**Carton erector with tape sealer: product brief**

**Who and why**
- Packing halls that fill cartons from the side still open and tape them by hand. They want a machine that turns flat cartons into open ones with a taped bottom.
- We build about 100 a year and sell through dealers, who install and repair them. Bearings, motors and cylinders must be replaceable from catalogue stock.

**Cartons and output**
- Slotted cartons of single-wall board about 3 mm thick: 280 to 400 mm long, 170 to 300 wide, 120 to 270 high. Length plus width is at most 600.
- 45 a minute on the common 300 x 200 x 200; at least 25 on every size.
- A store for 80 flat cartons of up to 0.7 kg each, refilled while running.
- One person changes the size in 20 minutes with common hand tools.

**Fits into**
- Packing conveyor, top at 830 mm. Cartons arrive lying on their side, taped bottom toward the operator.
- Tape 48 or 63.5 mm wide on a 76 mm core.
- 400 V three-phase, rated load 1,050 W; air at 6 bar, at most 400 NL/min.

**Space and mass**
- 3,100 long, 1,500 deep without the operator's panel, 2,000 high.
- The aisle behind is 700 wide; nothing may swing into it.
- At most 1,400 kg, rolled into place on a level floor.

**Duty and surroundings**
- Two shifts a day, 5 to 40 °C, dry, with board dust.

**Safety**
- No reach to moving parts from any side (ISO 13857). Opening a guard stops the machine.
- Electrical equipment to IEC 60204-1.

**Cost**
- Build cost under €15,000, for a dealer price near €27,000.

---

**What the brief asks of the mechanism**

At 45 a minute a cycle lasts 1.33 s. In each cycle one flat carton leaves the store and is opened, while the one before it has its flaps closed and goes on to be taped. Two shifts make 45 x 60 x 16 = 43,200 cycles a day.

The heaviest pull is the lowest blank under a full stack. 80 x 0.7 kg weighs 549 N. With friction of about 0.25 on the deck and 0.3 between blanks, the pull is 0.55 x 549 = 302 N.

**Keeping four jobs inside 3.1 m**

The longest blank lies 600 long, so I set the store and the opening station 685 apart. One carriage serves both. On each stroke it draws a new blank forward and pushes the previous carton into the taping belts. The flaps close at the opening station and on the way to the belts.

| Choice | Option | Result at the brief's limits |
|---|---|---|
| Store | **Flat stack over the track** | Gravity feeds it; refilled from above |
| | Blanks on edge | A 600 blank swings 90° in 0.3 s, its tip averaging 3.1 m/s; a follower must be drawn back to refill |
| Folding | **Between opening and taping** | 2,757 long overall |
| | A stop of its own | At least 400 more: 3,157, too long |
| Main drive | **One motor, crank and cams** | Motions stay in step mechanically |
| | Air cylinder for the carriage | 700 in 0.67 s averages 1.05 m/s; the peak is beyond the usual 1 m/s |
| | Three servo axes | Roughly €4,500, nearly a third of the build cost |

**One motor for the stroke and the opening**

A 162 crank drives a rocker at 240 from its pivot; the rocker's tip at 520 moves the carriage 702. Of that, 17 is clearance behind the blank. Both dead centres lie level with the camshaft, so feed and return take equal time.

At its quickest the carriage moves about 0.37 m per radian of the crank, so the 302 N pull takes up to 302 x 0.37 = 112 N m there. The 0.75 kW motor gives 5.1 N m at 1,400 rpm. Through 20:1 and a 15:21 chain that is 143 N m at 50 rpm, about 110 after losses. Short peaks may reach an estimated 135 N m; the drive can give about 200 briefly. The crank has a key and a pinch bolt, because its torque reverses.

The carriage runs on two hardened 25 rods in four ball bushes. The gate stands 9 over the deck: one 6 mm folded blank passes, two don't. The feed dog's lip stands 4 high, so it catches only the lowest blank.

Two hardened cams do the opening. One raises two cups that hold the long panel. The other swings an arm through 90° about the carton's crease, in 70° of camshaft, or 0.26 s at 45 a minute. The arm's cup is flat. It gives 2.5 and its lip lies 1 under the deck, so at a radius of 70 the panel leans about 3°.

**Closing flaps, then handing over**

A swinging tucker folds the trailing minor flap and a fixed shoe ploughs the leading one shut. The shoe lies in the plane of the seam, so the major flaps close above and below it. Each folder has a 70.5 lever; 90° needs a chord of 99.7, which fits a 100-stroke cylinder. At 295 N it gives about 15 N m at the ends of the swing, before friction.

The pawl's face stops at x = 662 and the belts grip from x = 440. Even a 280 carton is 58 into the belts by then. A small cylinder lays the pawl down for its return under the next carton.

Belt speed limits long cartons. The belts reach 268 rpm x π x 0.077 = 1.08 m/s. A 400 carton meets them with 178 of stroke left, when the pawl would do about 1.5 m/s at 50 a minute. The machine must slow to about 35.

Taping runs at 0.55 m/s. The tail has less than 600 to go to clear the wiping roller: 1.1 s, inside the 1.33 s cycle.

**Settings by hand**

Five handwheels set the upper belt, the tape head, the side guide and both store plates. Motors on them would cost money at every sale for a job done a few times a shift. The upper run weighs about 55 kg. On Tr24 x 5 screws the thread needs about 540 N x 10.75 mm x tan 11° = 1.1 N m. A chain turns the second nut. Gate, back stop, shoe, station guide and dog are clamped with screws.

**Pieces for a hundred machines a year**

This volume pays for no moulds or press tools, so most shapes come from saw, laser, brake and lathe.

| Pieces | Material | Process and what it asks |
|---|---|---|
| Frame | S235 tube, bar, plate | Sawn or laser cut, welded; shims take up distortion at tracks and panels |
| Drive bed, pedestal, rocker, bell crank | S235 plate | Laser cut flat outlines; bores finished for shafts and followers |
| Crank, camshaft, cam hubs | C45 | Crank laser cut, bored, broached, slit; shaft from ground bar; hubs turned |
| Cams | 42CrMo4 | Laser cut, milled, hardened; slots set phase ±15° |
| Fork jaws | 450 HB wear steel | Laser cut, welded with low-hydrogen filler |
| Deck rails, guides, flap tools, tape arms | Stainless 304 | Sawn, or laser cut and bent; paired arms reamed in line after welding |
| Belt side plates; drums | Aluminium 6061-T6 | Cut and bored; turned with a crown |
| Door frames | Aluminium 6063-T6 | Sawn extrusion with pane slots |
| Door panes | Acrylic | Laser cut, 4 of play: 1,058 grows 1.5 over 20 K |
| Reel, guide roller, chain slippers | Acetal | Turned |

Gearmotors, pillow blocks, ball bushes, cam followers, cylinders, cups, chains, castors and controls are bought.

**Doors, wiring and hoses**

A hinged 836 door would block the 700 aisle, so three doors slide in two lanes on each long side. Each has a coded switch. Opening one cuts the drives, sets the 7.5 N m spring brake and dumps the air. The estimated stopping time is 0.16 s.

The cabinet sits low at the rear behind one door. The pendant's cable runs inside its arm. The pawl's hoses follow the rocker, and loops serve the lift and the tape head.

**Building and servicing it**

The frame is welded first. The drive bed, with motor, camshaft and pedestal, is built on the bench and slides in with 8 under the deck beams. Opening arm, cup slide, rocker and carriage follow; then deck, flap tools, belts and lift; then guides, store and tape head. Cabinet, panels, pendant and doors go on last. A hatch in the pedestal reaches the cam screws.

**Check against the brief**

| Target | Verdict |
|---|---|
| 45 a minute, common size | Drive gives 50; folding and taping to be tested |
| 25 a minute, every size | About 35 at 400 long; to be tested |
| Carton sizes | Met: settings cover 250–450 x 150–400 x 100–300, length plus width up to 670 |
| 80 blanks, refilled running | Met: 672 straight height / 6 = 112, but the drive is sized for 80. They last only 1.8 minutes |
| Size change, 20 minutes | To be tested; about 166 handwheel turns across the brief's range, plus clamps |
| Conveyor at 830 | Met, feet raising the machine 16 |
| Carton's attitude; tape sizes | Met: the taped bottom faces the front; the reel takes a 76 core, and for 63.5 tape the rollers are 67 wide and the knife 70 |
| 1,050 W at 400 V | Rated outputs add up to it: 750 + 2 x 90 + 120, so at full output the losses take the input over it. The input over a real cycle, with losses, is to be worked out and tested; if it is over too, the inverters' limits must come down |
| Air, 400 NL/min | Cylinders use 89; about 310 in all, to be tested |
| 3,100 x 1,500 x 2,000 | Met without the missing guards: 2,757 with the back stop fully out, 1,338 over handles, 1,811 on its feet. The discharge tunnel must keep an arm's reach, 850, from the belts, and only 3,100 - 2,757 = 343 is left, so it must stand over the packing conveyor. Room there and the top guard's height are to be checked |
| Rear aisle | Met: handles stand out 44 |
| 1,400 kg, rolled | 1,200 estimated, to be weighed. On a level floor each castor carries about 300 kg; if one lifts, two diagonal ones take about 600 each, too much for single wheels rated 400. So the castors have twin wheels and are rated for half the permitted mass, 1,400 / 2 = 700 kg each. At the height of the side rails their wheels sweep a radius of 65, and they pivot 70 from the rails. They stand 107 high, so the feet lift them 16 off the floor at 830 |
| Two shifts; 5 to 40 °C, dust | To be tested. The cabinet lid's vents are open slots; they need filters, and the heat inside must be worked out with these fitted |
| Guarding, ISO 13857 | **Missed**: top and discharge end are open. Before release the discharge needs a tunnel on the line, and the top needs a guard that still lets blanks in. To be worked out are the tunnel's supports over the packing conveyor, and how the top guard closes round the store plates, stops and lift wherever they are set. The model lacks both |
| Guard opening stops it | Doors provided for; stopping time to be tested. In 0.16 s a hand at 1.6 m/s (ISO 13855) covers 256, and the opening arm's fork works 186 behind the machine's front. So the doors need guard locks, which the model lacks, or the stop must be quicker |
| IEC 60204-1 | To be tested |
| Catalogue spares | Met for bearings, motors and cylinders: UCP pillow blocks, NMRV gearboxes with B14 motors, round cylinders 25 x 100 and 16 x 30 |
| Build cost | Not costed; bought parts and shop hours must be added up before release. The single main motor, hand settings and processes without moulds or press tools serve it |

design.py (build123d, millimetres) builds the pieces and their assembly, and ends with product, the parts list, where each made piece names the folder of its shop programs. Its other words: bodies: what moves as one, the first standing still; joins: how the copies of a body hold; joints: a tree, each at 0 in the pose drawn; stops: copies that meet at the end of a range; loops: pins that close a linkage; couples: gears, screws, belts and cables; followers: pushed along until they touch; springs: their two ends; cables: drawn only; order: each copy with the way it comes from, and how far; show: about six seconds of the product at work; yearly: how many are made in a year; spec: the ratings, loads, sizes and flows of such a product; drives: what moves each axis; tools: tool points with their payload. Part 1 of 7:

FILE: design.py
"""High-speed horizontal case erector with tape sealer.

x runs from the discharge end to the magazine, y from the front doors back, z up. Cartons travel toward -x.
"""
import math
from contextlib import contextmanager
from functools import partial
from types import SimpleNamespace as Sizes

from build123d import *


# ---- stock
T1, T2, T3, T5, T6, T10, T13, T16, T19, T25 = 1.52, 1.9, 3.04, 4.76, 6.35, 9.53, 12.7, 15.88, 19.05, 25.4  # sheet and plate
FRAME_TUBE = (38.1, 88.9, 4.76, 6)  # width, height, wall, corner radius
CROSS_TUBE = (88.9, 38.1, 4.76, 6)
SQUARE_TUBE = (50.8, 50.8, 4.76, 6)
THICK_TUBE = (50.8, 50.8, 6.35, 7.5)  # where M6 is tapped in the wall
STOOL_TUBE = (38.1, 50.8, 6.35, 7.5)
LIFT_TUBE = (101.6, 63.5, 9.53, 11)
RISER_TUBE = (38.1, 101.6, 4.76, 5)
DECK_TUBE = (38.1, 31.75, 3.175, 4)
BED_TUBE = (76.2, 73.025, 3.175, 4)
MAST_TUBE = (50.8, 50.8, 3.175, 4)
BASE_BAR, BEAM_BAR = (50.8, 38.1), (38.1, 50.8)  # flat bar: width, height
PITCHES = {3: 0.5, 4: 0.7, 5: 0.8, 6: 1, 8: 1.25, 10: 1.5, 12: 1.75, 16: 2}
G18, G18_PITCH = 9.73, 0.907  # G1/8 ports

# ---- the carton that the machine is set for, lying on its side
CARTON_L, CARTON_W, CARTON_H, BOARD = 330, 210, 200, 3  # along x, z and y
FLAP = CARTON_W / 2
CARTON_TAIL = 45
BOTTOM_Y = 510  # plane of the taped bottom
FLAP_Y = BOTTOM_Y + CARTON_H + FLAP  # edge of the open top flaps

# ---- frame
LENGTH, WIDTH, UNDER, TOP = 2400, 1250, 75, 1425
SIDE, FACE, SQUARE = FRAME_TUBE[0], FRAME_TUBE[1], SQUARE_TUBE[0]
SILL, LINTEL = UNDER + FACE, TOP - FACE
INSIDE = WIDTH - 2 * SIDE
TABLE = 730  # top of the deck beams
END_LOW = 141  # top of the lower end rails
BASE_CROSS_X = (400, 800, 1280, 1960)
BASE_HOLES_Y = (300, 700, 1000, 1120)
TOP_CROSS_X = (368, 1395)
DECK_BEAM_Y = (320, 905)
DECK_CROSS_X = (975, 2240)
FLOOR_Z = SILL - BASE_BAR[1] - T6
CASTOR_X, CASTOR_PAD, CASTOR_TURN, FOOT_LIFT = 360, (100, 140), -45, 18  # it rolls on its castors; the feet are wound down where it works
POST_CABLE_X, POST_CABLE_Z = 20, 260
PANEL_LIP, PANEL_SCREW_X = 36, 22
PANEL_Z = (END_LOW, TABLE - SQUARE - T3)  # shims on top take up what the welded opening strays
PANEL_SCREWS_Y = (140, 320, 500, 820, 1130)
CORNER_SCREW_IN = 26  # from the discharge panel's top and bottom
END_PANEL_Y = 420  # front edge of the magazine end panel; a clear pane guards the rest
PANE_SCREWS_Y, PANE_SCREWS_IN = (90, 370), 24
GUARD_X, GUARD_Z, GUARD_LUGS_Y = LENGTH - 8, (TABLE, TOP - SQUARE), (100, 430, 820, 1150)  # the clear pane above that panel
ISOLATOR_AT, INLET_AT, AIR_UNIT_AT = (1040, 600), (1040, 260), (640, 480)  # y, z on that panel
PANEL_EARTH_AT = (ISOLATOR_AT[0] - 110, ISOLATOR_AT[1])
BEAM_X, BEAM_Y, BEAM_DEEP = (-35, 1440), (500, 776), 50  # upper beam
BEAM_TOP = TOP - CROSS_TUBE[1]

# ---- doors
TRACK_W, TRACK_H, LANE, GROOVE_W, GROOVE_H = 60, 30, 14, 12.4, 14
TRACK_TOP = LINTEL - T1  # shims take up what the welded frame strays
TRACK_L, JAMB_L = LENGTH - 2 * FACE - 2, TRACK_TOP - SILL - 2 * TRACK_H
TRACK_Y, TRACK_LUGS_X = 32, (-900, -675, 675, 900)  # from the middle of the machine
SWITCHES_X, SWITCH_SCREWS = (-1020, 0, 1020), 44
SASH_W, SASH_T, PANE_SLOT, PANE_GRIP = 30, 20, 5.2, 8.5
PANE_PLAY = 4  # room in the slots for the acrylic to grow with heat and damp
DOOR_W, NARROW_W, DOOR_2_X = 836, 505, 939
DOOR_GAP = 2
DOOR_H = JAMB_L - 2 * DOOR_GAP - 1.5
DOOR_LEFT = (LENGTH - TRACK_L) / 2 + TRACK_H
GLIDER_IN, GLIDER_D, GLIDER_PIN = 60, 12, 6
HANDLE_PITCH, HANDLE_D, HANDLE_OUT = 200, 22, 52
BAND_Z, BAND_H, BAND_T = 852, 110, 0.5
BOLT_SCREWS, BOLT_IN = (30, 48), 20.5  # from the end of a stile, and from its edge
KEEPERS_X, KEEPER_SCREWS, KEEPER_Z = (DOOR_LEFT + DOOR_W - BOLT_IN, LENGTH - DOOR_LEFT - NARROW_W + BOLT_IN), 26, 10

# ---- deck and stations
LOWER_BEAM_Y, LOWER_BEAM_X = 609, (-30, 1000)  # front face of both belt beams
DECK = TABLE + BEAM_BAR[1] + DECK_TUBE[1]
MID_RAIL_Y, FRONT_RAIL_Y, FOLDER_RAIL_Y = 631, 494, 535
MID_RAIL_X, FRONT_RAILS_X, FOLDER_RAIL_X = (490, 2390), ((760, 1210), (1385, 2390)), (490, 1000)
DECK_BRACKETS_X = (790, 1450)
MID_SCREWS_X, FRONT_SCREWS_X = (560, 950, 2375), ((790, 975), (1450, 2375))
CREASE_X = 1230  # where a blank is opened
FEED, DOG_BEHIND = 685, 17  # from the magazine to the opening station; the dog starts this far behind the blank

# ---- drive bed and pedestal
BED_X, BED_Y = (550, 1340), (100, 730)
BED_TOP = SILL + T25
PEDESTAL_X, PEDESTAL_Y = (744, 1330), (102, 508)
OPENING_Z = DECK
PEDESTAL_TOP = OPENING_Z - 33.3 - T6 - RISER_TUBE[1]  # it slides in 8 under the deck beams
WALL_H = PEDESTAL_TOP - T13 - BED_TOP
ARCH_H, ARCHES_Y = 110, ((150, 290), (320, 470))
TOP_SCREWS_Y, COVER_SCREWS_Z = (135, 270, 475), (215, 625)
SHELF_X, SHELF_HOLES_X = 1560, (1425, 1545)  # the top plate runs on as a shelf
HATCH_AT, HATCH, HATCH_SCREWS = (330, 475), (330, 340), (240, 305)  # the cover on the discharge side: y and z, its size, its screws
STAND_HOLE_AT = (950, 723)

# ---- main drive
CAM_X, CAM_Z, CAMSHAFT_D, CAM_BORE = 1080, 400, 34.925, 34.94  # 1 3/8 inch
CAM_BEARINGS_Y = (180, 500)
CAMSHAFT_Y = (148, 595.4)
STAND_H = CAM_Z - 47.6 - T19 - BED_TOP
CRANK_R, CON_ROD, LINK_ROD = 162, 850, 320
LEVER_FACE_Y, SPACER_L = CAMSHAFT_Y[1], 6
ROD_Y = LEVER_FACE_Y + SPACER_L + 8
ROCKER_X, ROCKER_Z, ROCKER_PIN, ROCKER_R, ROCKER_LEAN = 1930, BED_TOP + 33.3, 240, 520, 17
ROCKER_BEARINGS_Y, ROCKER_PLATE_X, ROCKER_PLATE_Y = (510, 665), (1800, 2080), (230, 730)
CHAIN_PITCH, CHAIN_Y, PINION_TEETH, WHEEL_TEETH, DRIVE_LINKS = 15.875, 540, 15, 21, 72  # 10B-1
REDUCER_Y, REDUCER_RATIO, REDUCER_AXIS, REDUCER_FEET = 634, 20, 72, (100, 85)  # the feet of an NMRV063
MOTOR_PLATE, MOTOR_BOLTS, CHAIN_TAKE_UP = (230, 140), (176, 104), 9  # it slides either way to tension the chain
CRANK_KEY_L, CRANK_BOSS, CRANK_EAR, CRANK_BOLT, CRANK_SLIT = 63, 40, (58, 44), 44, 3  # its ear: reach and width
KEY_L, HUB_L, HUB_D, HUB_BORE, HUB_FLANGE, HUB_PILOT, HUB_BOLTS = 32, 36, 58, 35, 95, 50, 76
CAM_BASE, ROLLER_D, ROLLER_W, CAM_T = 70, 30, 14, T16
OPENING_LIFT, OPENING_TIMING = 58, (205, 275, 350, 410)  # rise from, to; fall from, to: degrees after the rear dead centre
CUP_LIFT, CUP_PRESS, CUP_TIMING = 40, 3, (135, 190, 365, 410)  # the holding cups' lips would rise this far over the deck
CUP_STAND, STEM_D, STEM_L, STEM_NUT_H = 9, 16, 34, 5  # each cup is set 4 up or down on its threaded stem
OPENING_FACE_Y, CUP_SLIDE_Y, DISC_Y = 206, 403, 325
FOLLOWER_X, FOLLOWER_Z, FOLLOWER_SPRING = PEDESTAL_X[1] - T16 - 33.3, 514, 330
FOLLOWER_BEARINGS_Y, OPENING_BEARINGS_Y = (165, 275), (150, 254)
OPENING_CUP, OPENING_ARM_Y, FORK_Y = 70, 276, OPENING_FACE_Y - 1 - T19
FORK_SIDES, JAW_TAIL = (-ROLLER_D / 2 - 0.5, ROLLER_D / 2), 20  # the arm's weight keeps one jaw on the roller
CUP_Y, CUPS_X, CUP_BAR_W = 538, (1070, 1165), 38
ANCHOR_Z, ANCHOR_OUT, CAM_SPRING = 212, 13, (2.5, 22)  # wire, outside
CUP_SPRING_X, CUP_RAIL_Z = 1205, 596
DISC_R, SENSOR_R, SENSOR_TURNS = 80, 68, (-108, -72)

# ---- carriage
GUIDE_Y, GUIDE_Z = (690, 810), 742
GUIDE_X = (DECK_CROSS_X[0] + SQUARE / 2 + T13, DECK_CROSS_X[1] - SQUARE / 2 - T13)
ROD_SHIM = 2
PLATE_Z = GUIDE_Z + 26
BUSHES_X = (-110, 150)  # from the link's pin, as all places on the carriage
BAR_Y, BAR_X, BAR_H, BAR_SCREWS_X = 564, (-637, 385), 31, (-130, -60, 107.5)
PAWL_X, PAWL_UP, PAWL_H, PAWL_STOP, PAWL_FOLD = -615, 15.5, 115, (13, 9), 90
PAWL_PAD, PAWL_GAP, PAWL_EYE = (30, 110, 36), 1.1, 13.55  # from, to, width; from the bar to the pawl, and to its cylinder's axis
DOG_HOLES_X, DOG_HOLE, DOG_BAR_H = [45 + 25 * k for k in range(12)], 2, 26
DOG_Y, DOG_W, DOG_L, DOG_LIP, DOG_TILT = 561, 86, 50, 4, 5  # the lip takes two thirds of a blank
DOG_PIVOT, DOG_SPRING_AT, DOG_SLOT, DOG_GAP = (44, 14), (7, 8), (-70, -14), 0.25  # from the lip, and from the bar's underside
DOG_STOP_AT, DOG_STOP_D, DOG_THROW, DOG_PLAY = (18, 17), 14, 1.5, 3  # the eccentric sets the lip from 1.5 to 6.5 high

# ---- tucker, shoe and folders
STAND_X, STAND_Y, STAND_TOP = (765, 1150), (108, 288), 790
TUCKER_AT, TUCKER_R, TUCKER_OPEN, TUCKER_SWING, TUCKER_LEVER, TUCKER_HEEL = (1085, 235), 270, -10, 100, 65, (-75, 70)
FOLD_Z = DECK + 103  # the tucker passes over the upright opening arm
CYLINDER_REACH = 252  # rear pivot to rod eye, drawn in
TUCKER_BASE, CYLINDER_POST_H, EYE_SPACER = 18, 50, 5
SHOE_X, SHOE_Y, SHOE_NOSE, SHOE_RAMP_X, SHOE_FLANGE = (690, 945), (271, BOTTOM_Y - BOARD), (890, 450), 815, 40
SHOE_POST_X, SHOE_BOLTS, SHOE_BOLT_UP = 800, 26, 24
FOLDER_Y, FOLDER_DROP, FOLDER_X, FOLDER_D, BLADE_W = 488, 13, (497, 712), 19.05, 80
BLADE_END_X, BLADE_NOTCH, BLADE_TAPER = 870, 22, 70  # the blades lie along the flaps before they close
FOLDER_LEVER, FOLDER_LEAN = 70.5, 12
FOLDER_SCREWS_X, FOLDER_MOUNT, FOOT_DROP = (FOLDER_X[0] + 45, FOLDER_X[1] - 45), 61, 9

# ---- belt runs
TAIL_X, HEAD_X, DRUM_D, BELT_T, BELT_W = 25, 440, 74, 3, 68
DRUM_GAP, DRUM_SPACER, DRUM_CROWN, SHAFT_FLOAT = 2.3, T2, 0.8, 0.6
BELT_TOP = DECK + 1
LOWER_Z = BELT_TOP - BELT_T - DRUM_D / 2
UPPER_Z = BELT_TOP + CARTON_W + BELT_T + DRUM_D / 2
RUN_X, RUN_H, RUN_BED_X = (-12, 478), 70, (70, 395)
RUN_FRONT = LOWER_BEAM_Y - 2 * T13 - BED_TUBE[0]
RUN_BOLTS_X, RUN_TIE_X, RUN_BOLT_DROP, TAKE_UP = (90, 195), 370, 12, 20
GEARBOX_FACE, GEARBOX_BOLTS, GEARBOX_PILOT, GEARBOX_FLANGE, BELT_RATIO = 54.5, 68, 50, 6, 5  # output flange FA of an NMRV030
GEARBOX_RING, PLATE_PILOT = 8.5, 27
GEARBOX_OUT = GEARBOX_RING + GEARBOX_FACE

# ---- lift of the upper run
LIFT_X, LIFT_Z, LIFT_RANGE = (-10, 1310), 1030, (150 - CARTON_W, 400 - CARTON_W)
LIFT_Y = LOWER_BEAM_Y + LIFT_TUBE[0] / 2
LIFT_TOP = LIFT_Z + LIFT_TUBE[1]
LIFT_LINKS, LIFT_TEETH = 156, 16
SCREWS_X = (35, 35 + (LIFT_LINKS - LIFT_TEETH) / 2 * CHAIN_PITCH)
COLUMNS_X, COLUMN_D = (860, 1262), 30
SOCKET_H, SOCKET_BOLTS, SOCKET_PIN_Z, SCREW_TOPS = 40, 60, 26, (1556, 1470)
NUT_BOTTOM = LIFT_TOP + SOCKET_H + LIFT_RANGE[1]
WHEEL_D, WHEEL_Z = 250, 1456
JUNCTION_X, LIFT_EARTH = 400, 130
LIFT_CHAIN_DROP, SLIPPERS, SLIPPER_D, SLIPPER_SET = 32.1, ((560, -1), (700, 1)), 40, 40  # under the upper beam; each slipper's x and side

# ---- setting slides
SLIDE_W, SLIDE_L, SLIDE_H, SLIDE_AXIS, END_T = 152.4, 69.85, 44.45, 25.4, 19.05
SLIDE_RODS, SLIDE_BOLTS, SLIDE_HOLES = 48, 68, [(x, y) for x in (-67, 67) for y in (-12, 12)]
SLIDE_Z = TABLE + T13 + SLIDE_AXIS
FRONT_RANGE, REAR_RANGE, TAPE_RANGE = (FLAP - 200, FLAP - 75), (685 - FLAP_Y, 1010 - FLAP_Y), (75 - FLAP, 200 - FLAP)
FRONT_SLIDE_X, REAR_SLIDE_X, GUIDE_SLIDE_X, TAPE_SLIDE_X = 2250, 2305, 130, 135
FRONT_WHEEL_Y, GUIDE_WHEEL_Y, TAPE_SLIDE_TOP, SMALL_WHEEL_D = 160, 452, 706, 110

# ---- magazine
MAGAZINE_X, FRONT_PLATE_TOP, REAR_PLATE_TOP, LEDGE, FLARE = (1895, 2345), 1580, 1535, 30, (36, 50)
MAST_OFFSET = T2 + MAST_TUBE[0] / 2
HOUSING_Z, HOUSING_DEEP, HOUSING_LIP, HOUSING_SCREWS_X = (915, 1197), 132, 34, (1950, 2150)
GATE_Y, BACK_STOP_Y, STOP_W, STOP_L, STOP_SCREWS = 560, 640, 63.5, 715, 24
GATE_GAP, BACK_STOP_GAP, GAP_SETTING = 3 * BOARD, 1, (5, 7)  # one folded blank passes the gate; the middle of the setting, and its reach each way
STOP_BAR_Z, STOP_BAR_W, STOP_RIB, HANGER_H, HANGER_SCREWS = TOP + T13, 50, (280, 25), 100, (36, 78)
BRUSH_OVER, BRUSH_PIVOT, BRUSH_SCREWS, BRUSH_SLOT = 10, (60, 330), (72, 92), (318, 410)  # it bears this far from the fed blank's end
GATE_RANGE, BACK_STOP_RANGE = (CARTON_L - 450, CARTON_L - 250), (150 - CARTON_W, 400 - CARTON_W)

# ---- guides along the track
GUIDE_PLAY, LEDGE_DROP, GUIDE_FLARE = 1, 0.5, (45, 12)
SIDE_GUIDE_X, SIDE_GUIDE_TOP, REST_X, REST_W, CLAMP_OUT = (0, 1280), 945, 880, 90, 32
FEED_GUIDE_X, FEED_GUIDE_H, FEED_BAR_X, FEED_BOLTS_X = (1355, 1893), 50, (1380, 2160), (2020, 2130)
STATION_X, STATION_WALL_X, STATION_H, STATION_FOOT = (900, 1040), 1150, 25, 200
STATION_SCREWS = [(x, 250) for x in (925, 1015)]

# ---- tape head; places are x and the distance behind the carton's bottom
SEAM_Z, HEAD_GAP = BELT_TOP + FLAP, 96
HEAD_X_SPAN, HEAD_BACK = (15, 475), -145
APPLY_AT, WIPE_AT, KNIFE_AT = (370, -55), (70, -55), (425, -28)
APPLY_REST, WIPE_REST, APPLY_CRANK, WIPE_CRANK, ARM_R, ARM_CRANK, ARM_SWING = 100, 80, 229, 109, 105, 35, 60
ARM_GAP, TAPE_ROLLER_D, KNIFE_X, KNIFE_TAIL, KNIFE_SWING, LINK_KNEE = 68, 36, 238, 30, 7, (222, -88)
ARM_HOOK = ((40, 17, 12), (62, 24, 15), (90, 17, 11))  # the arms bow away from the carton's corner, so that only their rollers touch
CLUTCH_AT, TAPE_GUIDE, FINGER_AT, FINGER_TURN = ARM_HOOK[0][:2], ((66, 22), (80, 8)), (58, 17), -20  # on the applying arm
BLADE_GUARD_OUT, BLADE_GUARD_V, BLADE_GUARD_FOLD = 10, -12, 65  # its pin, from the knife's holder
BUFFER_D, BUFFER_H, BUFFER_GIVE = 20, 9, 4  # the slots go on so many degrees behind the buffers
HEAD_POSTS, GUIDE_ROLLERS = ((215, -112), (455, -112), (30, -112)), ((405, -128),)
HEAD_MOUNT = ((250, -136), (330, -136))
CARRIER_X, CARRIER_Y, REEL_AT, ROLL_D = (200, 380), (125, 388), (310, 185), 180
TAPE_POST_X = (215, 275)
TAPE_EYE_R, TAPE_EYE_TURN, TAPE_EYE_UP = 56, -45, 2  # it looks up at the roll, just outside the reel's flange

# ---- swing arm, pendant and tower
ARM_D, ARM_WALL, ARM_BEND, ARM_REACH, ARM_Z, ARM_TURN = 44.45, 3.175, 70, 690, 1585, -70
SWIVEL_D, SWIVEL_L, SWIVEL_STEP, SWIVEL_DROP, SWIVEL_PIN, COLLAR_H = 63, 50, 12, 6, 26.5, 14
FRICTION_Z = 30
ARM_AT = (TOP_CROSS_X[1] + FACE / 2 + SWIVEL_D / 2, SIDE + SWIVEL_D / 2)
PENDANT, PENDANT_TOP, PENDANT_TURN, PENDANT_NECK = (260, 198, 96), 1375, -28, 35
SCREEN_AT, SCREEN = (-42, 0), (150, 130)
BUTTONS_AT, STOP_AT = [(x, z) for z in (68, 25, -18) for x in (62, 100)], (96, -66)
GRIP_PITCH, TOWER_TOP = 100, 1795

# ---- cabinet and air
CABINET_X, CABINET_Y, CABINET_H, CABINET_LIP = (1520, 2250), (945, 1160), 470, 20  # one door uncovers all of it
BEARER_X = 1560
CHASSIS, DIN_RAIL_AT, DIN_RAIL_L = (700, 380, 22), (85, 40), 480
INVERTERS_X, INVERTER_SCREWS = (-300, -210), 158
ENTRY_X, ENTRY_HOLES, ENTRY_PITCH, ENTRY_SCREWS = 1735, 18, 20, 390
MANIFOLD_AT, MANIFOLD_SCREWS, EJECTORS_AT, EJECTOR_SCREWS = (1890, 330), 175, ((2035, 290), (2035, 370)), 60
EARTH_Z, WALL_EARTH_Y, LID_EARTH_X, FRAME_EARTH_AT = 540, 1090, 2170, (1900, 830)
MAGAZINE_EYE, EXIT_EYE_X = (2040, 980), 100

# ---- catalogue sizes that made pieces take up
UCP204 = Sizes(high=33.3, long=127, wide=38, bolts=95, slot=(18, 13), foot=14, hub=31.7, body=20.6, bore=20, ring=31, short=12.7, rim=28.2, grub=(6, 4, -13.5))
UCP207 = Sizes(high=47.6, long=167, wide=48, bolts=127, slot=(21, 17), foot=18, hub=45.4, body=28, bore=CAM_BORE, ring=42.9, short=17.5, rim=46.1, grub=(8, 6, -18.4))
MOTOR_80 = Sizes(flange=120, shaft=19, across=156, long=237, box_top=124, box=98, worm=63, reach=95, brake=55)
MOTOR_56 = Sizes(flange=80, shaft=9, across=110, long=172, box_top=95, box=72, worm=30, reach=55, brake=0)
CASTOR_HX, CASTOR_HY, CASTOR_H, CASTOR_D, CASTOR_TRAIL, CASTOR_TWIN = 80, 60, FLOOR_Z - T13, 80, 36, 23.5  # the last: from the fork's middle to each wheel's
CUP_TALL, FOOT_H = 36, 35
FLAT_CUP_SEAT, FLAT_CUP_GIVE = 20, 2.5  # the opening cup is flat, so that it holds the panel upright under vacuum
RAIL_L, RAIL_H, RAIL_PITCH, RAIL_BX, RAIL_BY = 120, 30, 60, 36, 32
BALL_BUSH_BX, BALL_BUSH_BY, COLUMN_BUSH_L = 54, 50, 64
PRESS_NUT_D = 5.4
ISOLATOR_CENTRE, ISOLATOR_E, GLAND_D, PLUG_D = 10, 36, 20, 62
CYLINDER_PIVOT, CYLINDER_STROKE, CYLINDER_PORTS = 176, 100, (-8.5, -155.5)
ROD_EYE_L, ROD_NUT_H = 43, 5
SMALL_CYLINDER = Sizes(pivot=90, stroke=30, reach=146, ports=(-5.5, -75.5), cap=19, eye=30, nut=3.2)  # ISO 6432, bore 16
ISOLATOR_BOX = (90, 110, 70)


# ======== features that the pieces share
X, Y, Z = Vector(1, 0, 0), Vector(0, 1, 0), Vector(0, 0, 1)
LOW = (Align.CENTER, Align.CENTER, Align.MIN)


def polar(r, angle, about=(0, 0)):
    return (about[0] + r * math.cos(math.radians(angle)), about[1] + r * math.sin(math.radians(angle)))


def heading(a, b):
    return math.degrees(math.atan2(b[1] - a[1], b[0] - a[0]))


def elbow_point(a, ra, b, rb, hand):
    """The point that lies ra from a and rb from b, to the left (1) or right (-1) of the line from a to b."""
    d = math.dist(a, b)
    return polar(ra, heading(a, b) + hand * math.degrees(math.acos((ra**2 + d**2 - rb**2) / (2 * ra * d))), a)


def grid(a, b, about=(0, 0)):
    return [(about[0] + i * a / 2, about[1] + j * b / 2) for i in (-1, 1) for j in (-1, 1)]


def span(pair):
    return pair[1] - pair[0]


def middle(pair):
    return (pair[0] + pair[1]) / 2


def outline(*corners):
    """A sketch through corners (x, y) or (x, y, radius)."""
    with BuildSketch() as shape:
        with BuildLine():
            Polyline([c[:2] for c in corners], close=True)
        make_face()
        for c in corners:
            if c[2:] and c[2]:
                fillet(shape.vertices().sort_by_distance((*c[:2], 0))[0], c[2])
    return shape.sketch


def oblong(xs, ys, r=0):
    return outline((xs[0], ys[0], r), (xs[1], ys[0], r), (xs[1], ys[1], r), (xs[0], ys[1], r))


def lobes(*eyes):
    """A lever's sketch: circles (x, y, radius), each joined to the next by tangents."""
    with BuildSketch() as shape:
        for a, b in zip(eyes, eyes[1:]):
            way, lean = heading(a, b), math.degrees(math.acos((a[2] - b[2]) / math.dist(a[:2], b[:2])))
            with BuildLine():
                Line(polar(a[2], way - lean, a), polar(b[2], way - lean, b))
                ThreePointArc(polar(b[2], way - lean, b), polar(b[2], way, b), polar(b[2], way + lean, b))
                Line(polar(b[2], way + lean, b), polar(a[2], way + lean, a))
                ThreePointArc(polar(a[2], way + lean, a), polar(a[2], way + 180, a), polar(a[2], way - lean, a))
            make_face()
    return shape.sketch


def arc_slot(about, r, start, end, width):
    with BuildSketch() as shape:
        with BuildLine(mode=Mode.PRIVATE) as path:
            CenterArc(about, r, start, end - start)
        SlotArc(path.edge(), width)
    return shape.sketch


def strip(path, t, radii):
    """The section of a bent sheet: t thick to the left of path, with these inside radii."""
    turns = [(heading(b, c) - heading(a, b) + 180) % 360 - 180 for a, b, c in zip(path, path[1:], path[2:])]
    bends = list(zip(path, path[1:], turns, radii))
    near = [(*b, r + t * (turn > 0)) for a, b, turn, r in bends]
    far = [(*polar(t / math.cos(math.radians(turn / 2)), heading(a, b) + 90 + turn / 2, b), r + t * (turn < 0)) for a, b, turn, r in bends]
    return outline(path[0], *near, path[-1], polar(t, heading(*path[-2:]) + 90, path[-1]), *far[::-1], polar(t, heading(*path[:2]) + 90, path[0]))


def slab(sketch, t, plane=Plane.XY, mode=Mode.ADD):
    extrude(plane * sketch, amount=t, dir=plane.z_dir, mode=mode)


def window(sketch, plane=Plane.XY, deep=60):
    slab(sketch, 2 * deep, plane.offset(-deep), Mode.SUBTRACT)


def block(xs, ys, zs, mode=Mode.ADD):
    with Locations((middle(xs), middle(ys), middle(zs))):
        Box(abs(span(xs)), abs(span(ys)), abs(span(zs)), mode=mode)


def rod(at, way, d, length, mode=Mode.ADD):
    with Locations(Plane(at, z_dir=way).location):
        Cylinder(d / 2, length, align=LOW, mode=mode)


def drill(points, way, d, depth):
    with Locations(*[Plane(Vector(p) - way, z_dir=way).location for p in points]):
        Cylinder(d / 2, depth + 1, align=LOW, mode=Mode.SUBTRACT)


def holes(points, d, t=T25):
    """Holes through a plate that lies on z = 0."""
    drill([(*p, 0) for p in points], Z, d, t + 1)


def tapped(points, way, m, depth):
    """Blind threads, with the core hole three pitches deeper."""
    core, end = m - PITCHES[m], depth + 3 * PITCHES[m]
    drill(points, way, m, depth)
    drill(points, way, core, end)
    with Locations(*[Plane(Vector(p) + way * end, z_dir=way).location for p in points]):
        Cone(core / 2, 0, 0.3 * core, align=LOW, mode=Mode.SUBTRACT)


def thread(male, d, start, way, length, pitch=None):
    return {"male": male, "d": d, "pitch": pitch or PITCHES[d], "from": list(Vector(start)), "to": list(Vector(start) + way * length)}


def sunk(points, way, m):
    """Countersinks for ISO 10642 heads."""
    with Locations(*[Plane(p, z_dir=way).location for p in points]):
        Cone(1.13 * m, 0.5 * m, 0.63 * m, align=LOW, mode=Mode.SUBTRACT)


def keyway(d, t, z=0):
    """DIN 6885 keyway toward +x in a bore along z."""
    wide, _, deep = key_sizes(d)
    block((0, d / 2 + deep), (-wide / 2, wide / 2), (z - 1, z + t + 1), Mode.SUBTRACT)


def key_sizes(d):
    """Width, height and depth in the hub of the DIN 6885 key for a shaft."""
    return (5, 5, 2.3) if d < 17 else (6, 6, 2.8) if d < 22 else (8, 7, 3.3) if d < 30 else (10, 8, 3.3)


def key_floor(d):
    _, high, deep = key_sizes(d)
    return round(d) / 2 + deep - 0.3 - high


def key_seat(d, z, length):
    """The key's pocket on the +x side of a shaft along z."""
    slab(key_outline(length, key_sizes(d)[0]), d, Plane((key_floor(d), 0, z), x_dir=Z, z_dir=X), Mode.SUBTRACT)


def key_outline(length, wide):
    with BuildSketch() as shape:
        SlotOverall(length, wide)
    return shape.sketch


def tube_section(size):
    w, h, wall, r = size
    with BuildSketch() as shape:
        RectangleRounded(w, h, r)
        RectangleRounded(w - 2 * wall, h - 2 * wall, r - wall, mode=Mode.SUBTRACT)
    return shape.sketch


def tube(size, xs):
    """Rectangular tube along x."""
    slab(tube_section(size), span(xs), Plane.YZ.offset(xs[0]))


def flat_bar(size, xs):
    block(xs, *[(-a / 2, a / 2) for a in size])


def turned(*profile):
    """A body about z from corners (diameter, z)."""
    revolve(Plane.XZ * outline(*[(d / 2, z) for d, z in profile]), Axis.Z)


def sleeve_profile(bore, d, length, edge=0.5):
    return [(bore + 2 * edge, 0), (d - 2 * edge, 0), (d, edge), (d, length - edge), (d - 2 * edge, length), (bore + 2 * edge, length), (bore, length - edge), (bore, edge)]


def pin_profile(d, length, edge=0.5):
    return [(0, 0), (d - 2 * edge, 0), (d, edge), (d, length - edge), (d - 2 * edge, length), (0, length)]


def pan(length, width, deep, t, sides=(0, 90, 180, 270), lips=(), lip=0):
    """A sheet tray on z = 0, its walls turned up on the sides named by their direction; lips turn outward."""
    half = lambda turn: (length / 2, width / 2) if turn % 180 == 0 else (width / 2, length / 2)
    flat = lambda turn: half(turn)[0] - 2 * t * (turn % 360 in sides)
    block((-flat(180), flat(0)), (-flat(270), flat(90)), (0, t))
    for turn in sides:
        out, way = half(turn)[0], Vector(*polar(1, turn))
        face = Plane((0, 0, 0), x_dir=way, z_dir=way.cross(Z))
        path = [(out - 3 * t, 0), (out, 0), (out, deep)]
        if turn in lips:
            path[2:] = [(out, deep - t), (out + lip, deep - t)]
        slab(strip(path, t, (t, t)), flat(turn + 90) + flat(turn - 90), face.offset(-flat(turn + 90)))
        if len(sides) == 4:  # the walls close the corners
            wide = half(turn)[1] - t - 0.2
            slab(oblong((out - t, out), (3 * t, deep - 3 * t * (turn in lips))), 2 * wide, face.offset(-wide))


# ======== the linkage as it stands, in x and z
CAM_AT, ROCKER_AT, FOLLOWER_AT, OPENING_AT = (CAM_X, CAM_Z), (ROCKER_X, ROCKER_Z), (FOLLOWER_X, FOLLOWER_Z), (CREASE_X, OPENING_Z)
ROCKER_PIN_AT, ROCKER_TIP_AT = (polar(r, 90 - ROCKER_LEAN, ROCKER_AT) for r in (ROCKER_PIN, ROCKER_R))
CRANK_PIN_AT = elbow_point(CAM_AT, CRANK_R, ROCKER_PIN_AT, CON_ROD, -1)
CRANK_TURN = heading(CAM_AT, CRANK_PIN_AT)
PHASE = -CRANK_TURN  # degrees of the cycle after the rear dead centre


def carriage_x(tip):
    return tip[0] - math.sqrt(LINK_ROD**2 - (GUIDE_Z - tip[1]) ** 2)


CARRIAGE_X = carriage_x(ROCKER_TIP_AT)
CARRIAGE_ENDS = [carriage_x(polar(ROCKER_R, heading(ROCKER_AT, elbow_point(ROCKER_AT, ROCKER_PIN, CAM_AT, CON_ROD + r, -1)), ROCKER_AT)) for r in (-CRANK_R, CRANK_R)]
FOLLOWER_ROLLER_AT = (CAM_X, CAM_Z + CAM_BASE + ROLLER_D / 2)
FOLLOWER_ROLLER, FOLLOWER_TURN = math.dist(FOLLOWER_AT, FOLLOWER_ROLLER_AT), heading(FOLLOWER_AT, FOLLOWER_ROLLER_AT)
FOLLOWER_SWING = 2 * math.degrees(math.asin(OPENING_LIFT / 2 / FOLLOWER_ROLLER))
FOLLOWER_SPRING_AT = polar(FOLLOWER_SPRING, FOLLOWER_TURN, FOLLOWER_AT)
FORK_PIN_R = math.dist(FOLLOWER_AT, OPENING_AT) / sum(polar(1, FOLLOWER_SWING / 2))  # the fork then turns a right angle
FORK_PIN_AT = polar(FORK_PIN_R, heading(FOLLOWER_AT, OPENING_AT) + FOLLOWER_SWING / 2, FOLLOWER_AT)
FORK_REACH, OPENING_TURN = math.dist(OPENING_AT, FORK_PIN_AT), heading(OPENING_AT, FORK_PIN_AT)
CAM_SPRING_L = FOLLOWER_SPRING_AT[1] - ANCHOR_Z + 6 + CAM_SPRING[0]
CUP_ROLLER_Z = CAM_Z + CAM_BASE + ROLLER_D / 2
CUP_BAR_Z = DECK + CUP_PRESS - CUP_LIFT - CUP_TALL - CUP_STAND - T16
OPENING_BAR_Z = DECK - 1 - CUP_TALL - CUP_STAND - T16
CUP_CAM_Y, OPENING_CAM_Y = CUP_SLIDE_Y + T13 + 1.5, OPENING_FACE_Y + T19 + 1.5


def chain_centres(n1, n2, links):
    r1, r2 = (CHAIN_PITCH / 2 / math.sin(math.pi / n) for n in (n1, n2))
    c = (links - (n1 + n2) / 2) / 2 * CHAIN_PITCH
    for _ in range(8):
        a = math.asin((r1 - r2) / c)
        c = (links - n1 * (0.5 + a / math.pi) - n2 * (0.5 - a / math.pi)) * CHAIN_PITCH / 2 / math.cos(a)
    return c


DRIVE_CENTRES = chain_centres(PINION_TEETH, WHEEL_TEETH, DRIVE_LINKS)
REDUCER_Z = BED_TOP + T13 + REDUCER_AXIS
REDUCER_X = CAM_X - math.sqrt(DRIVE_CENTRES**2 - (CAM_Z - REDUCER_Z) ** 2)

# the tucker in x and y from its post; a folder in u (toward the front) and d (away from the carton) from its shaft
TUCKER_PIN = polar(TUCKER_LEVER, 270 - TUCKER_SWING / 2)
TUCKER_CYLINDER_AT = (TUCKER_AT[0] + TUCKER_PIN[0] - CYLINDER_REACH, TUCKER_AT[1] + TUCKER_PIN[1])
FOLDER_PIN = polar(FOLDER_LEVER, 45 - FOLDER_LEAN)
FOLDER_CYLINDER_AT = polar(CYLINDER_REACH, 90 - FOLDER_LEAN, FOLDER_PIN)
FOLDER_BACK = FOLDER_Y - LOWER_BEAM_Y + T10
APPLY_PIN_AT, WIPE_PIN_AT = polar(ARM_CRANK, APPLY_CRANK, APPLY_AT), polar(ARM_CRANK, WIPE_CRANK, WIPE_AT)
WIPE_PRESSED = heading(WIPE_AT, elbow_point(WIPE_AT, ARM_CRANK, polar(ARM_CRANK, APPLY_CRANK + ARM_SWING, APPLY_AT), math.dist(APPLY_PIN_AT, WIPE_PIN_AT), 1))
KNIFE_PIN_AT = polar(KNIFE_TAIL, 0, KNIFE_AT)
BUFFERS_AT = {"applying arm": polar(4 + BUFFER_D / 2, APPLY_CRANK - 90, APPLY_PIN_AT), "knife": polar(4 + BUFFER_D / 2, -90, KNIFE_PIN_AT)}
BLADE_GUARD_AT = (KNIFE_X - BLADE_GUARD_OUT, BLADE_GUARD_V)
SHOE_SCREWS_X = (SHOE_POST_X - SHOE_BOLTS / 2, SHOE_POST_X + SHOE_BOLTS / 2)
PAWL_PIN = (-SMALL_CYLINDER.stroke / 2,) * 2  # from the pawl's pivot; its cylinder stands run out
PAWL_CYLINDER_AT = (PAWL_PIN[0] + SMALL_CYLINDER.reach + SMALL_CYLINDER.stroke, PAWL_PIN[1])
DOG_ROOT = polar(T5, -90 - DOG_TILT, (0, DECK + DOG_LIP - PLATE_Z - T10))  # the plate's underside at the lip
DOG_DUCK = math.degrees(math.asin((DOG_STOP_AT[1] + DOG_PLAY - DOG_PIVOT[1]) / math.dist(DOG_PIVOT, DOG_STOP_AT))) - heading((DOG_STOP_AT[0], DOG_PIVOT[1]), (DOG_PIVOT[0], DOG_STOP_AT[1]))
SLIDE_TOP, LIFT_CHAIN_Z = SLIDE_Z + SLIDE_H / 2, BEAM_TOP - LIFT_CHAIN_DROP
SLIPPER_OUT = CHAIN_PITCH / 2 / math.sin(math.pi / LIFT_TEETH) - 6.5 - SLIPPER_D / 2  # with a new chain
GATE_X, BACK_STOP_X = CREASE_X + FEED - CARTON_L, CREASE_X + FEED + CARTON_W
DOG_X = BACK_STOP_X + DOG_BEHIND - CARRIAGE_ENDS[1]
BRUSH_TIP_AT, BRUSH_PIVOT_AT = (CREASE_X + CARTON_W - BRUSH_OVER, DECK + 2), (GATE_X - T16 - BRUSH_PIVOT[0], DECK + BRUSH_PIVOT[1])
HOUSING_SCREWS_Z = (HOUSING_Z[0] - 20, HOUSING_Z[1] + 20)
ARM_FOOT, ARM_END = TOP - SWIVEL_L - COLLAR_H - 4, PENDANT_TOP + PENDANT_NECK - SWIVEL_L - COLLAR_H - 2
SWIVEL_HALF = math.degrees(math.acos((SWIVEL_STEP + 2.5) / SWIVEL_PIN))

# ======== pieces that the shop makes
PIECES, MAKERS = {}, {}
STEEL, SHEET, INOX, ALLOY, PROFILE, C45 = "mild steel S235", "steel DC01", "stainless steel 304", "aluminium 6061-T6", "aluminium 6063-T6", "steel C45"
WHITE, GREY, YELLOW, ZINC, BRUSHED, SILVER = "#d9dadc paint", "#bfc3c4 paint", "#e39a12 paint", "zinc steel", "stainless steel", "aluminium"


def made(name, material, finish, **more):
    def listed(make):
        PIECES[name], MAKERS[name] = {"folder": name.lower().replace(" ", "_"), "material": material, "finish": finish, **more}, make
        return make
    return listed


# ---- frame
@made("Post", STEEL, WHITE)
def make_post():
    with BuildPart() as post:
        tube(FRAME_TUBE, (0, TOP - UNDER - T13 - T6))
        drill([(POST_CABLE_Z - UNDER - T13, SIDE / 2, -POST_CABLE_X)], -Y, 12, 8)  # vent and cable way
    return post.part


@made("Long rail", STEEL, WHITE)
def make_long_rail():
    with BuildPart() as rail:
        tube(FRAME_TUBE, (FACE - LENGTH / 2, LENGTH / 2 - FACE))
    return rail.part


@made("Foot plate", STEEL, WHITE, threads=[thread(False, 16, (0, 0, 0), Z, T13)])
def make_foot_plate():
    with BuildPart() as plate:
        slab(oblong((-FACE / 2, FACE / 2), (-SIDE / 2, SIDE / 2), FRAME_TUBE[3]), T13)
        holes([(0, 0)], 16)
    return plate.part


def post_cap(drilled):
    with BuildPart() as cap:
        slab(oblong((-FACE / 2, FACE / 2), (-SIDE / 2, SIDE / 2), FRAME_TUBE[3]), T6)
        if drilled:
            holes([(-14, 0)], 12)
            holes([(-30, 0), (2, 0)], 4)
    return cap.part


@made("Post cap", STEEL, WHITE)
def make_post_cap():
    return post_cap(False)


@made("Tower cap", STEEL, WHITE)
def make_tower_cap():
    return post_cap(True)


@made("End rail", STEEL, WHITE)
def make_end_rail():
    with BuildPart() as rail:
        tube(THICK_TUBE, (SIDE, WIDTH - SIDE))
        drill([(y, SQUARE / 2 - PANEL_SCREW_X, SQUARE / 2) for y in PANEL_SCREWS_Y + tuple(WIDTH - y for y in PANEL_SCREWS_Y)], -Z, 6, 8)
    return rail.part


@made("Top end rail", STEEL, WHITE)
def make_top_end_rail():
    with BuildPart() as rail:
        tube(SQUARE_TUBE, (SIDE, WIDTH - SIDE))
    return rail.part


@made("Base cross member", STEEL, WHITE)
def make_base_cross_member():
    with BuildPart() as member:
        flat_bar(BASE_BAR, (SIDE, WIDTH - SIDE))
        tapped([(y, 0, BASE_BAR[1] / 2) for y in BASE_HOLES_Y], -Z, 10, 22)
    return member.part


@made("Cabinet bearer", STEEL, WHITE)
def make_cabinet_bearer():
    with BuildPart() as bearer:
        flat_bar(BASE_BAR, (CABINET_Y[0] + 15, CABINET_Y[1]))
        tapped([(y, 0, BASE_BAR[1] / 2) for y in BASE_HOLES_Y[2:]], -Z, 10, 22)
    return bearer.part


@made("Top cross member", STEEL, WHITE)
def make_top_cross_member():
    with BuildPart() as member:
        tube(CROSS_TUBE, (SIDE, WIDTH - SIDE))
    return member.part


def vented_tube(size, length):
    with BuildPart() as member:
        tube(size, (0, length))
        drill([(length / 2, 0, -size[1] / 2)], Z, 7, 8)
    return member.part


@made("Deck beam", STEEL, WHITE)
def make_deck_beam():
    return vented_tube(SQUARE_TUBE, LENGTH - 2 * SQUARE)


@made("Deck cross member", STEEL, WHITE)
def make_deck_cross_member():
    return vented_tube(SQUARE_TUBE, span(DECK_BEAM_Y) - SQUARE)


@made("Deck bracket", STEEL, WHITE)
def make_deck_bracket():
    with BuildPart() as bracket:
        tube(SQUARE_TUBE, (0, FOLDER_RAIL_Y + 22 - DECK_BEAM_Y[0] - SQUARE / 2))
    return bracket.part


@made("Rail stool", STEEL, WHITE)
def make_rail_stool():
    with BuildPart() as stool:
        tube(STOOL_TUBE, (-16, 16))
        drill([(0, 0, SQUARE / 2)], -Z, 6, 8)
    return stool.part


def belt_beam_screws(front, z, folder_z):
    return [(x, front, z - RUN_BOLT_DROP) for x in RUN_BOLTS_X] + [(x, front, folder_z) for x in FOLDER_SCREWS_X]


@made("Lower beam", STEEL, YELLOW)
def make_lower_beam():
    w, h = BEAM_BAR
    with BuildPart() as beam:
        flat_bar(BEAM_BAR, LOWER_BEAM_X)
        tapped(belt_beam_screws(-w / 2, LOWER_Z - TABLE - h / 2, DECK - FOLDER_MOUNT - TABLE - h / 2), Y, 8, 16)
        drill([(GUIDE_SLIDE_X, -w / 2, SLIDE_Z - TABLE - h / 2)], Y, 13.5, w + 1)
        tapped([(x, MID_RAIL_Y - LOWER_BEAM_Y - w / 2, h / 2) for x in MID_SCREWS_X[:2]], -Z, 6, 12)
    return beam.part


@made("Floor plate", STEEL, "#7d8082 paint")
def make_floor_plate():
    with BuildPart() as floor:
        slab(oblong((SQUARE, LENGTH - SQUARE), (SIDE, WIDTH - SIDE), 10), T6)
        holes([FRAME_EARTH_AT], 6)
    return floor.part


@made("Castor pad", STEEL, WHITE)
def make_castor_pad():
    with BuildPart() as pad:
        slab(oblong(*[(-a / 2, a / 2) for a in CASTOR_PAD], 6), T13)
        holes(grid(CASTOR_HY, CASTOR_HX), 8)
    return pad.part


def track_lug(t, hole):
    with BuildPart() as lug:
        slab(outline((-20, 0), (20, 0), (20, 22, 5), (-20, 22, 5)), t)
        holes([(0, TRACK_Y + LANE - SIDE)], hole)
    return lug.part


@made("Track lug", STEEL, WHITE)
def make_track_lug():
    return track_lug(T13, 6)


@made("Track shim", INOX, BRUSHED)
def make_track_shim():  # its gauge is chosen at fitting
    return track_lug(T1, 6.6)


@made("Stop pad", STEEL, WHITE)
def make_stop_pad():
    with BuildPart() as pad:
        slab(oblong((-22, 22), (-STOP_BAR_W / 2, STOP_BAR_W / 2), 4), T13)
        holes([(s * STOP_SCREWS / 2, 0) for s in (-1, 1)], 8)
    return pad.part


@made("Guide end plate", STEEL, WHITE)
def make_guide_end_plate():
    with BuildPart() as plate:
        slab(oblong((-span(GUIDE_Y) / 2 - 30, span(GUIDE_Y) / 2 + 30), (TABLE - SQUARE + 6 - GUIDE_Z, 22), 5), T13)
        for y in GUIDE_Y:  # the rods' bolts drop in here
            window(lobes((y - middle(GUIDE_Y), 0.4, 5.5), (y - middle(GUIDE_Y), 30, 5.5)))
    return plate.part


def slide_pad(travel):
    length = travel + SLIDE_L + END_T
    with BuildPart() as pad:
        slab(oblong((-SLIDE_W / 2 - 5, SLIDE_W / 2 + 5), (-length / 2 - 14, length / 2 + 14), 5), T13)
        holes(grid(2 * SLIDE_BOLTS, length), 8)
    return pad.part


@made("Short slide pad", STEEL, WHITE)
def make_short_slide_pad():
    return slide_pad(span(FRONT_RANGE))


@made("Long slide pad", STEEL, WHITE)
def make_long_slide_pad():
    return slide_pad(span(REAR_RANGE))


@made("Upper beam", STEEL, WHITE)
def make_upper_beam():
    half = span(BEAM_Y) / 2
    with BuildPart() as beam:
        slab(strip([(half, -BEAM_DEEP), (half, 0), (-half, 0), (-half, -BEAM_DEEP)], T6, (8, 8)), span(BEAM_X), Plane.YZ.offset(BEAM_X[0]))
        y = LIFT_Y - middle(BEAM_Y)
        drill([(x, y, 0) for x in SCREWS_X], -Z, 35.3, T10)
        drill([(x, y, 0) for x in COLUMNS_X], -Z, 36, T10)
        drill([(*polar(30, a, (x, y)), 0) for x in COLUMNS_X for a in (45, 135, 225, 315)], -Z, 6, T10)
        for x, s in SLIPPERS:  # to take up the chain
            window(lobes((x, y + s * SLIPPER_OUT, 4.5), (x, y + s * (SLIPPER_OUT + SLIPPER_SET), 4.5)), deep=T10)
    return beam.part


@made("Upper beam cap", STEEL, WHITE)
def make_upper_beam_cap():
    half = span(BEAM_Y) / 2
    with BuildPart() as cap:
        slab(outline((-half, -BEAM_DEEP), (half, -BEAM_DEEP), (half, 0, 8 + T6), (-half, 0, 8 + T6)), T3)
    return cap.part


CORNER_SCREWS = (WIDTH - 2 * (TRACK_Y + LANE), span(PANEL_Z) - 2 * CORNER_SCREW_IN)  # in lugs like the tracks'


def end_panel(start):
    """Origin: the middle of its outer face, with x along the machine's y."""
    wide, high, mid = WIDTH - SIDE - 1 - start, span(PANEL_Z), (start + WIDTH - SIDE - 1) / 2
    with BuildPart() as panel:
        pan(wide, high, PANEL_LIP, T2, sides=(90, 270))
        for s in (-1, 1):
            drill([(y - mid, s * high / 2, PANEL_SCREW_X) for y in PANEL_SCREWS_Y if y > start], -s * Y, 6.6, T3)
        if start > 2 * SIDE:  # isolator, supply gland and air unit
            spot = lambda at: (at[0] - mid, middle(PANEL_Z) - at[1])
            holes([spot(ISOLATOR_AT)], ISOLATOR_CENTRE)
            holes(grid(ISOLATOR_E, ISOLATOR_E, spot(ISOLATOR_AT)), 4.5)
            holes([spot(PANEL_EARTH_AT)], 6.6)
            holes([spot(INLET_AT)], GLAND_D + 0.3)
            holes([spot((AIR_UNIT_AT[0] + dy, AIR_UNIT_AT[1] + 42)) for dy in (-30, 30)], 6.6)
            holes([spot((AIR_UNIT_AT[0] - 150, AIR_UNIT_AT[1] - 60 + dz)) for dz in (0, -40)], 18)
        else:
            holes(grid(*CORNER_SCREWS), 6.6)
    return panel.part


@made("Discharge panel", SHEET, WHITE)
def make_discharge_panel():
    return end_panel(SIDE + 1)


@made("Magazine end panel", SHEET, "#8f9294 paint")
def make_magazine_end_panel():
    return end_panel(END_PANEL_Y)


END_PANE_Y = (42, END_PANEL_Y - 2)


@made("Pane angle", SHEET, WHITE)
def make_pane_angle():
    half = span(END_PANE_Y) / 2
    with BuildPart() as angle:
        slab(strip([(0, PANEL_LIP), (0, 0), (PANEL_LIP, 0)], T2, (T2,)), 2 * half, Plane.YZ.offset(-half))
        holes([(y - middle(END_PANE_Y), PANEL_SCREW_X) for y in PANEL_SCREWS_Y[:2]], 6.6, T2)
        drill([(s * span(PANE_SCREWS_Y) / 2, 0, PANE_SCREWS_IN) for s in (-1, 1)], Y, 6.6, T3)
    return angle.part


@made("End pane", "acrylic", "clear")
def make_end_pane():
    high = span(PANEL_Z)
    with BuildPart() as sheet:
        slab(oblong((-span(END_PANE_Y) / 2, span(END_PANE_Y) / 2), (6 - high / 2, high / 2 - 6), 4), T5)
        holes(grid(span(PANE_SCREWS_Y), high - 2 * PANE_SCREWS_IN), 8)
    return sheet.part


@made("Panel shim", INOX, BRUSHED)
def make_panel_shim():  # its gauge is chosen at fitting
    with BuildPart() as shim:
        slab(oblong((-12, 12), (-20, 20), 3), T3)
        holes([(0, 0)], 6.6)
    return shim.part


GUARD_SCREWS = [(y, z) for y in GUARD_LUGS_Y for z in (GUARD_Z[0] + PANE_SCREWS_IN, GUARD_Z[1] - PANE_SCREWS_IN)]


@made("Guard lug", STEEL, WHITE)
def make_guard_lug():
    with BuildPart() as lug:
        slab(outline((-20, 0), (20, 0), (20, PANEL_LIP, 5), (-20, PANEL_LIP, 5)), T5)
        holes([(0, PANE_SCREWS_IN)], 6)
    return lug.part


@made("Guard pane", "acrylic", "clear")
def make_guard_pane():  # keeps hands from the carriage and the rocker; blanks are loaded over it
    with BuildPart() as sheet:
        slab(oblong((END_PANE_Y[0], WIDTH - END_PANE_Y[0]), (GUARD_Z[0] + 6, GUARD_Z[1] - 6), 4), T5)
        holes(GUARD_SCREWS, 8)
    return sheet.part


# ---- doors
def track_section():
    with BuildSketch() as section:
        with Locations((0, TRACK_H / 2)):
            RectangleRounded(TRACK_W, TRACK_H, 1)
            Circle(2.5, mode=Mode.SUBTRACT)  # screw port
        with Locations((-LANE, TRACK_H), (LANE, TRACK_H)):
            Rectangle(GROOVE_W, 2 * GROOVE_H, mode=Mode.SUBTRACT)
        with Locations((-TRACK_W / 2, 21), (TRACK_W / 2, 21)):
            Rectangle(8, 6, mode=Mode.SUBTRACT)  # the line along each face
    return section.sketch

def track(top):
    ends = [(s * (TRACK_L - TRACK_H) / 2, 0, 0) for s in (-1, 1)]
    with BuildPart() as bar:
        slab(track_section(), TRACK_L, Plane.YZ.offset(-TRACK_L / 2))
        drill([(x, LANE, 0) for x in TRACK_LUGS_X] + ends, Z, 6.6, TRACK_H + 1)
        sunk(ends, Z, 6)
        keepers = [LENGTH / 2 - KEEPERS_X[1]] if top else [x - LENGTH / 2 for x in KEEPERS_X]
        tapped([(x + s * KEEPER_SCREWS / 2, -TRACK_W / 2, KEEPER_Z) for x in keepers for s in (-1, 1)], Y, 4, 10)
        if top:
            tapped([(x + s * SWITCH_SCREWS / 2, TRACK_W / 2, 8) for x in SWITCHES_X for s in (-1, 1)], -Y, 4, 10)
        else:
            drill([(DOOR_2_X + DOOR_W - GLIDER_IN + GLIDER_D - LENGTH / 2, LANE, TRACK_H - GROOVE_H)], -Z, 6, TRACK_H)
    return bar.part


@made("Bottom track", PROFILE, SILVER)
def make_bottom_track():
    return track(False)


@made("Top track", PROFILE, SILVER)
def make_top_track():
    return track(True)


@made("Jamb", PROFILE, SILVER)
def make_jamb():
    with BuildPart() as jamb:
        slab(track_section(), JAMB_L, Plane.YZ.offset(-JAMB_L / 2))
        for s in (-1, 1):
            drill([(s * JAMB_L / 2, 0, TRACK_H / 2)], -s * X, 6, 18)
    return jamb.part


def sash_section():
    with BuildSketch() as section:
        with Locations((0, SASH_W / 2)):
            RectangleRounded(SASH_T, SASH_W, 1)
            Circle(2.5, mode=Mode.SUBTRACT)  # screw port
        with Locations((0, SASH_W)):
            Rectangle(PANE_SLOT, 2 * PANE_GRIP, mode=Mode.SUBTRACT)
        with Locations((-SASH_T / 2, 22), (SASH_T / 2, 22)):
            Rectangle(4, 3, mode=Mode.SUBTRACT)
    return section.sketch


def stile(handle):
    with BuildPart() as bar:
        slab(sash_section(), DOOR_H, Plane.YZ.offset(-DOOR_H / 2))
        drill([(s * (DOOR_H - SASH_W) / 2, 0, 0) for s in (-1, 1)], Z, 6.6, SASH_W + 1)
        if handle:
            drill([(s * HANDLE_PITCH / 2, -SASH_T / 2, SASH_W / 2) for s in (-1, 1)], Y, 6.6, SASH_T + 1)
        else:
            tapped([(s * (DOOR_H / 2 - x), -SASH_T / 2, 7) for s in (-1, 1) for x in BOLT_SCREWS], Y, 4, 8)
    return bar.part


@made("Handle stile", PROFILE, SILVER)
def make_handle_stile():
    return stile(True)


@made("Meeting stile", PROFILE, SILVER)
def make_meeting_stile():
    return stile(False)


def door_rail(width):
    half = width / 2 - SASH_W
    with BuildPart() as bar:
        slab(sash_section(), 2 * half, Plane.YZ.offset(-half))
        for s in (-1, 1):
            drill([(s * half, 0, SASH_W / 2)], -s * X, 6, 18)
            drill([(s * (width / 2 - GLIDER_IN), 0, 0)], Z, GLIDER_PIN, 8)
    return bar.part


@made("Wide door rail", PROFILE, SILVER)
def make_wide_door_rail():
    return door_rail(DOOR_W)


@made("Narrow door rail", PROFILE, SILVER)
def make_narrow_door_rail():
    return door_rail(NARROW_W)


def pane(width):
    with BuildPart() as sheet:
        Box(width - 2 * (SASH_W - PANE_GRIP) - PANE_PLAY, DOOR_H - 2 * (SASH_W - PANE_GRIP) - PANE_PLAY, T5, align=LOW)
    return sheet.part


@made("Wide pane", "acrylic", "clear")
def make_wide_pane():
    return pane(DOOR_W)


@made("Narrow pane", "acrylic", "clear")
def make_narrow_pane():
    return pane(NARROW_W)


def band(width):
    with BuildPart() as film:
        Box(width - 2 * SASH_W - PANE_PLAY, BAND_H, BAND_T, align=LOW)
    return film.part


@made("Wide band", "PET", "#d8261e plastic")
def make_wide_band():
    return band(DOOR_W)


@made("Narrow band", "PET", "#d8261e plastic")
def make_narrow_band():
    return band(NARROW_W)
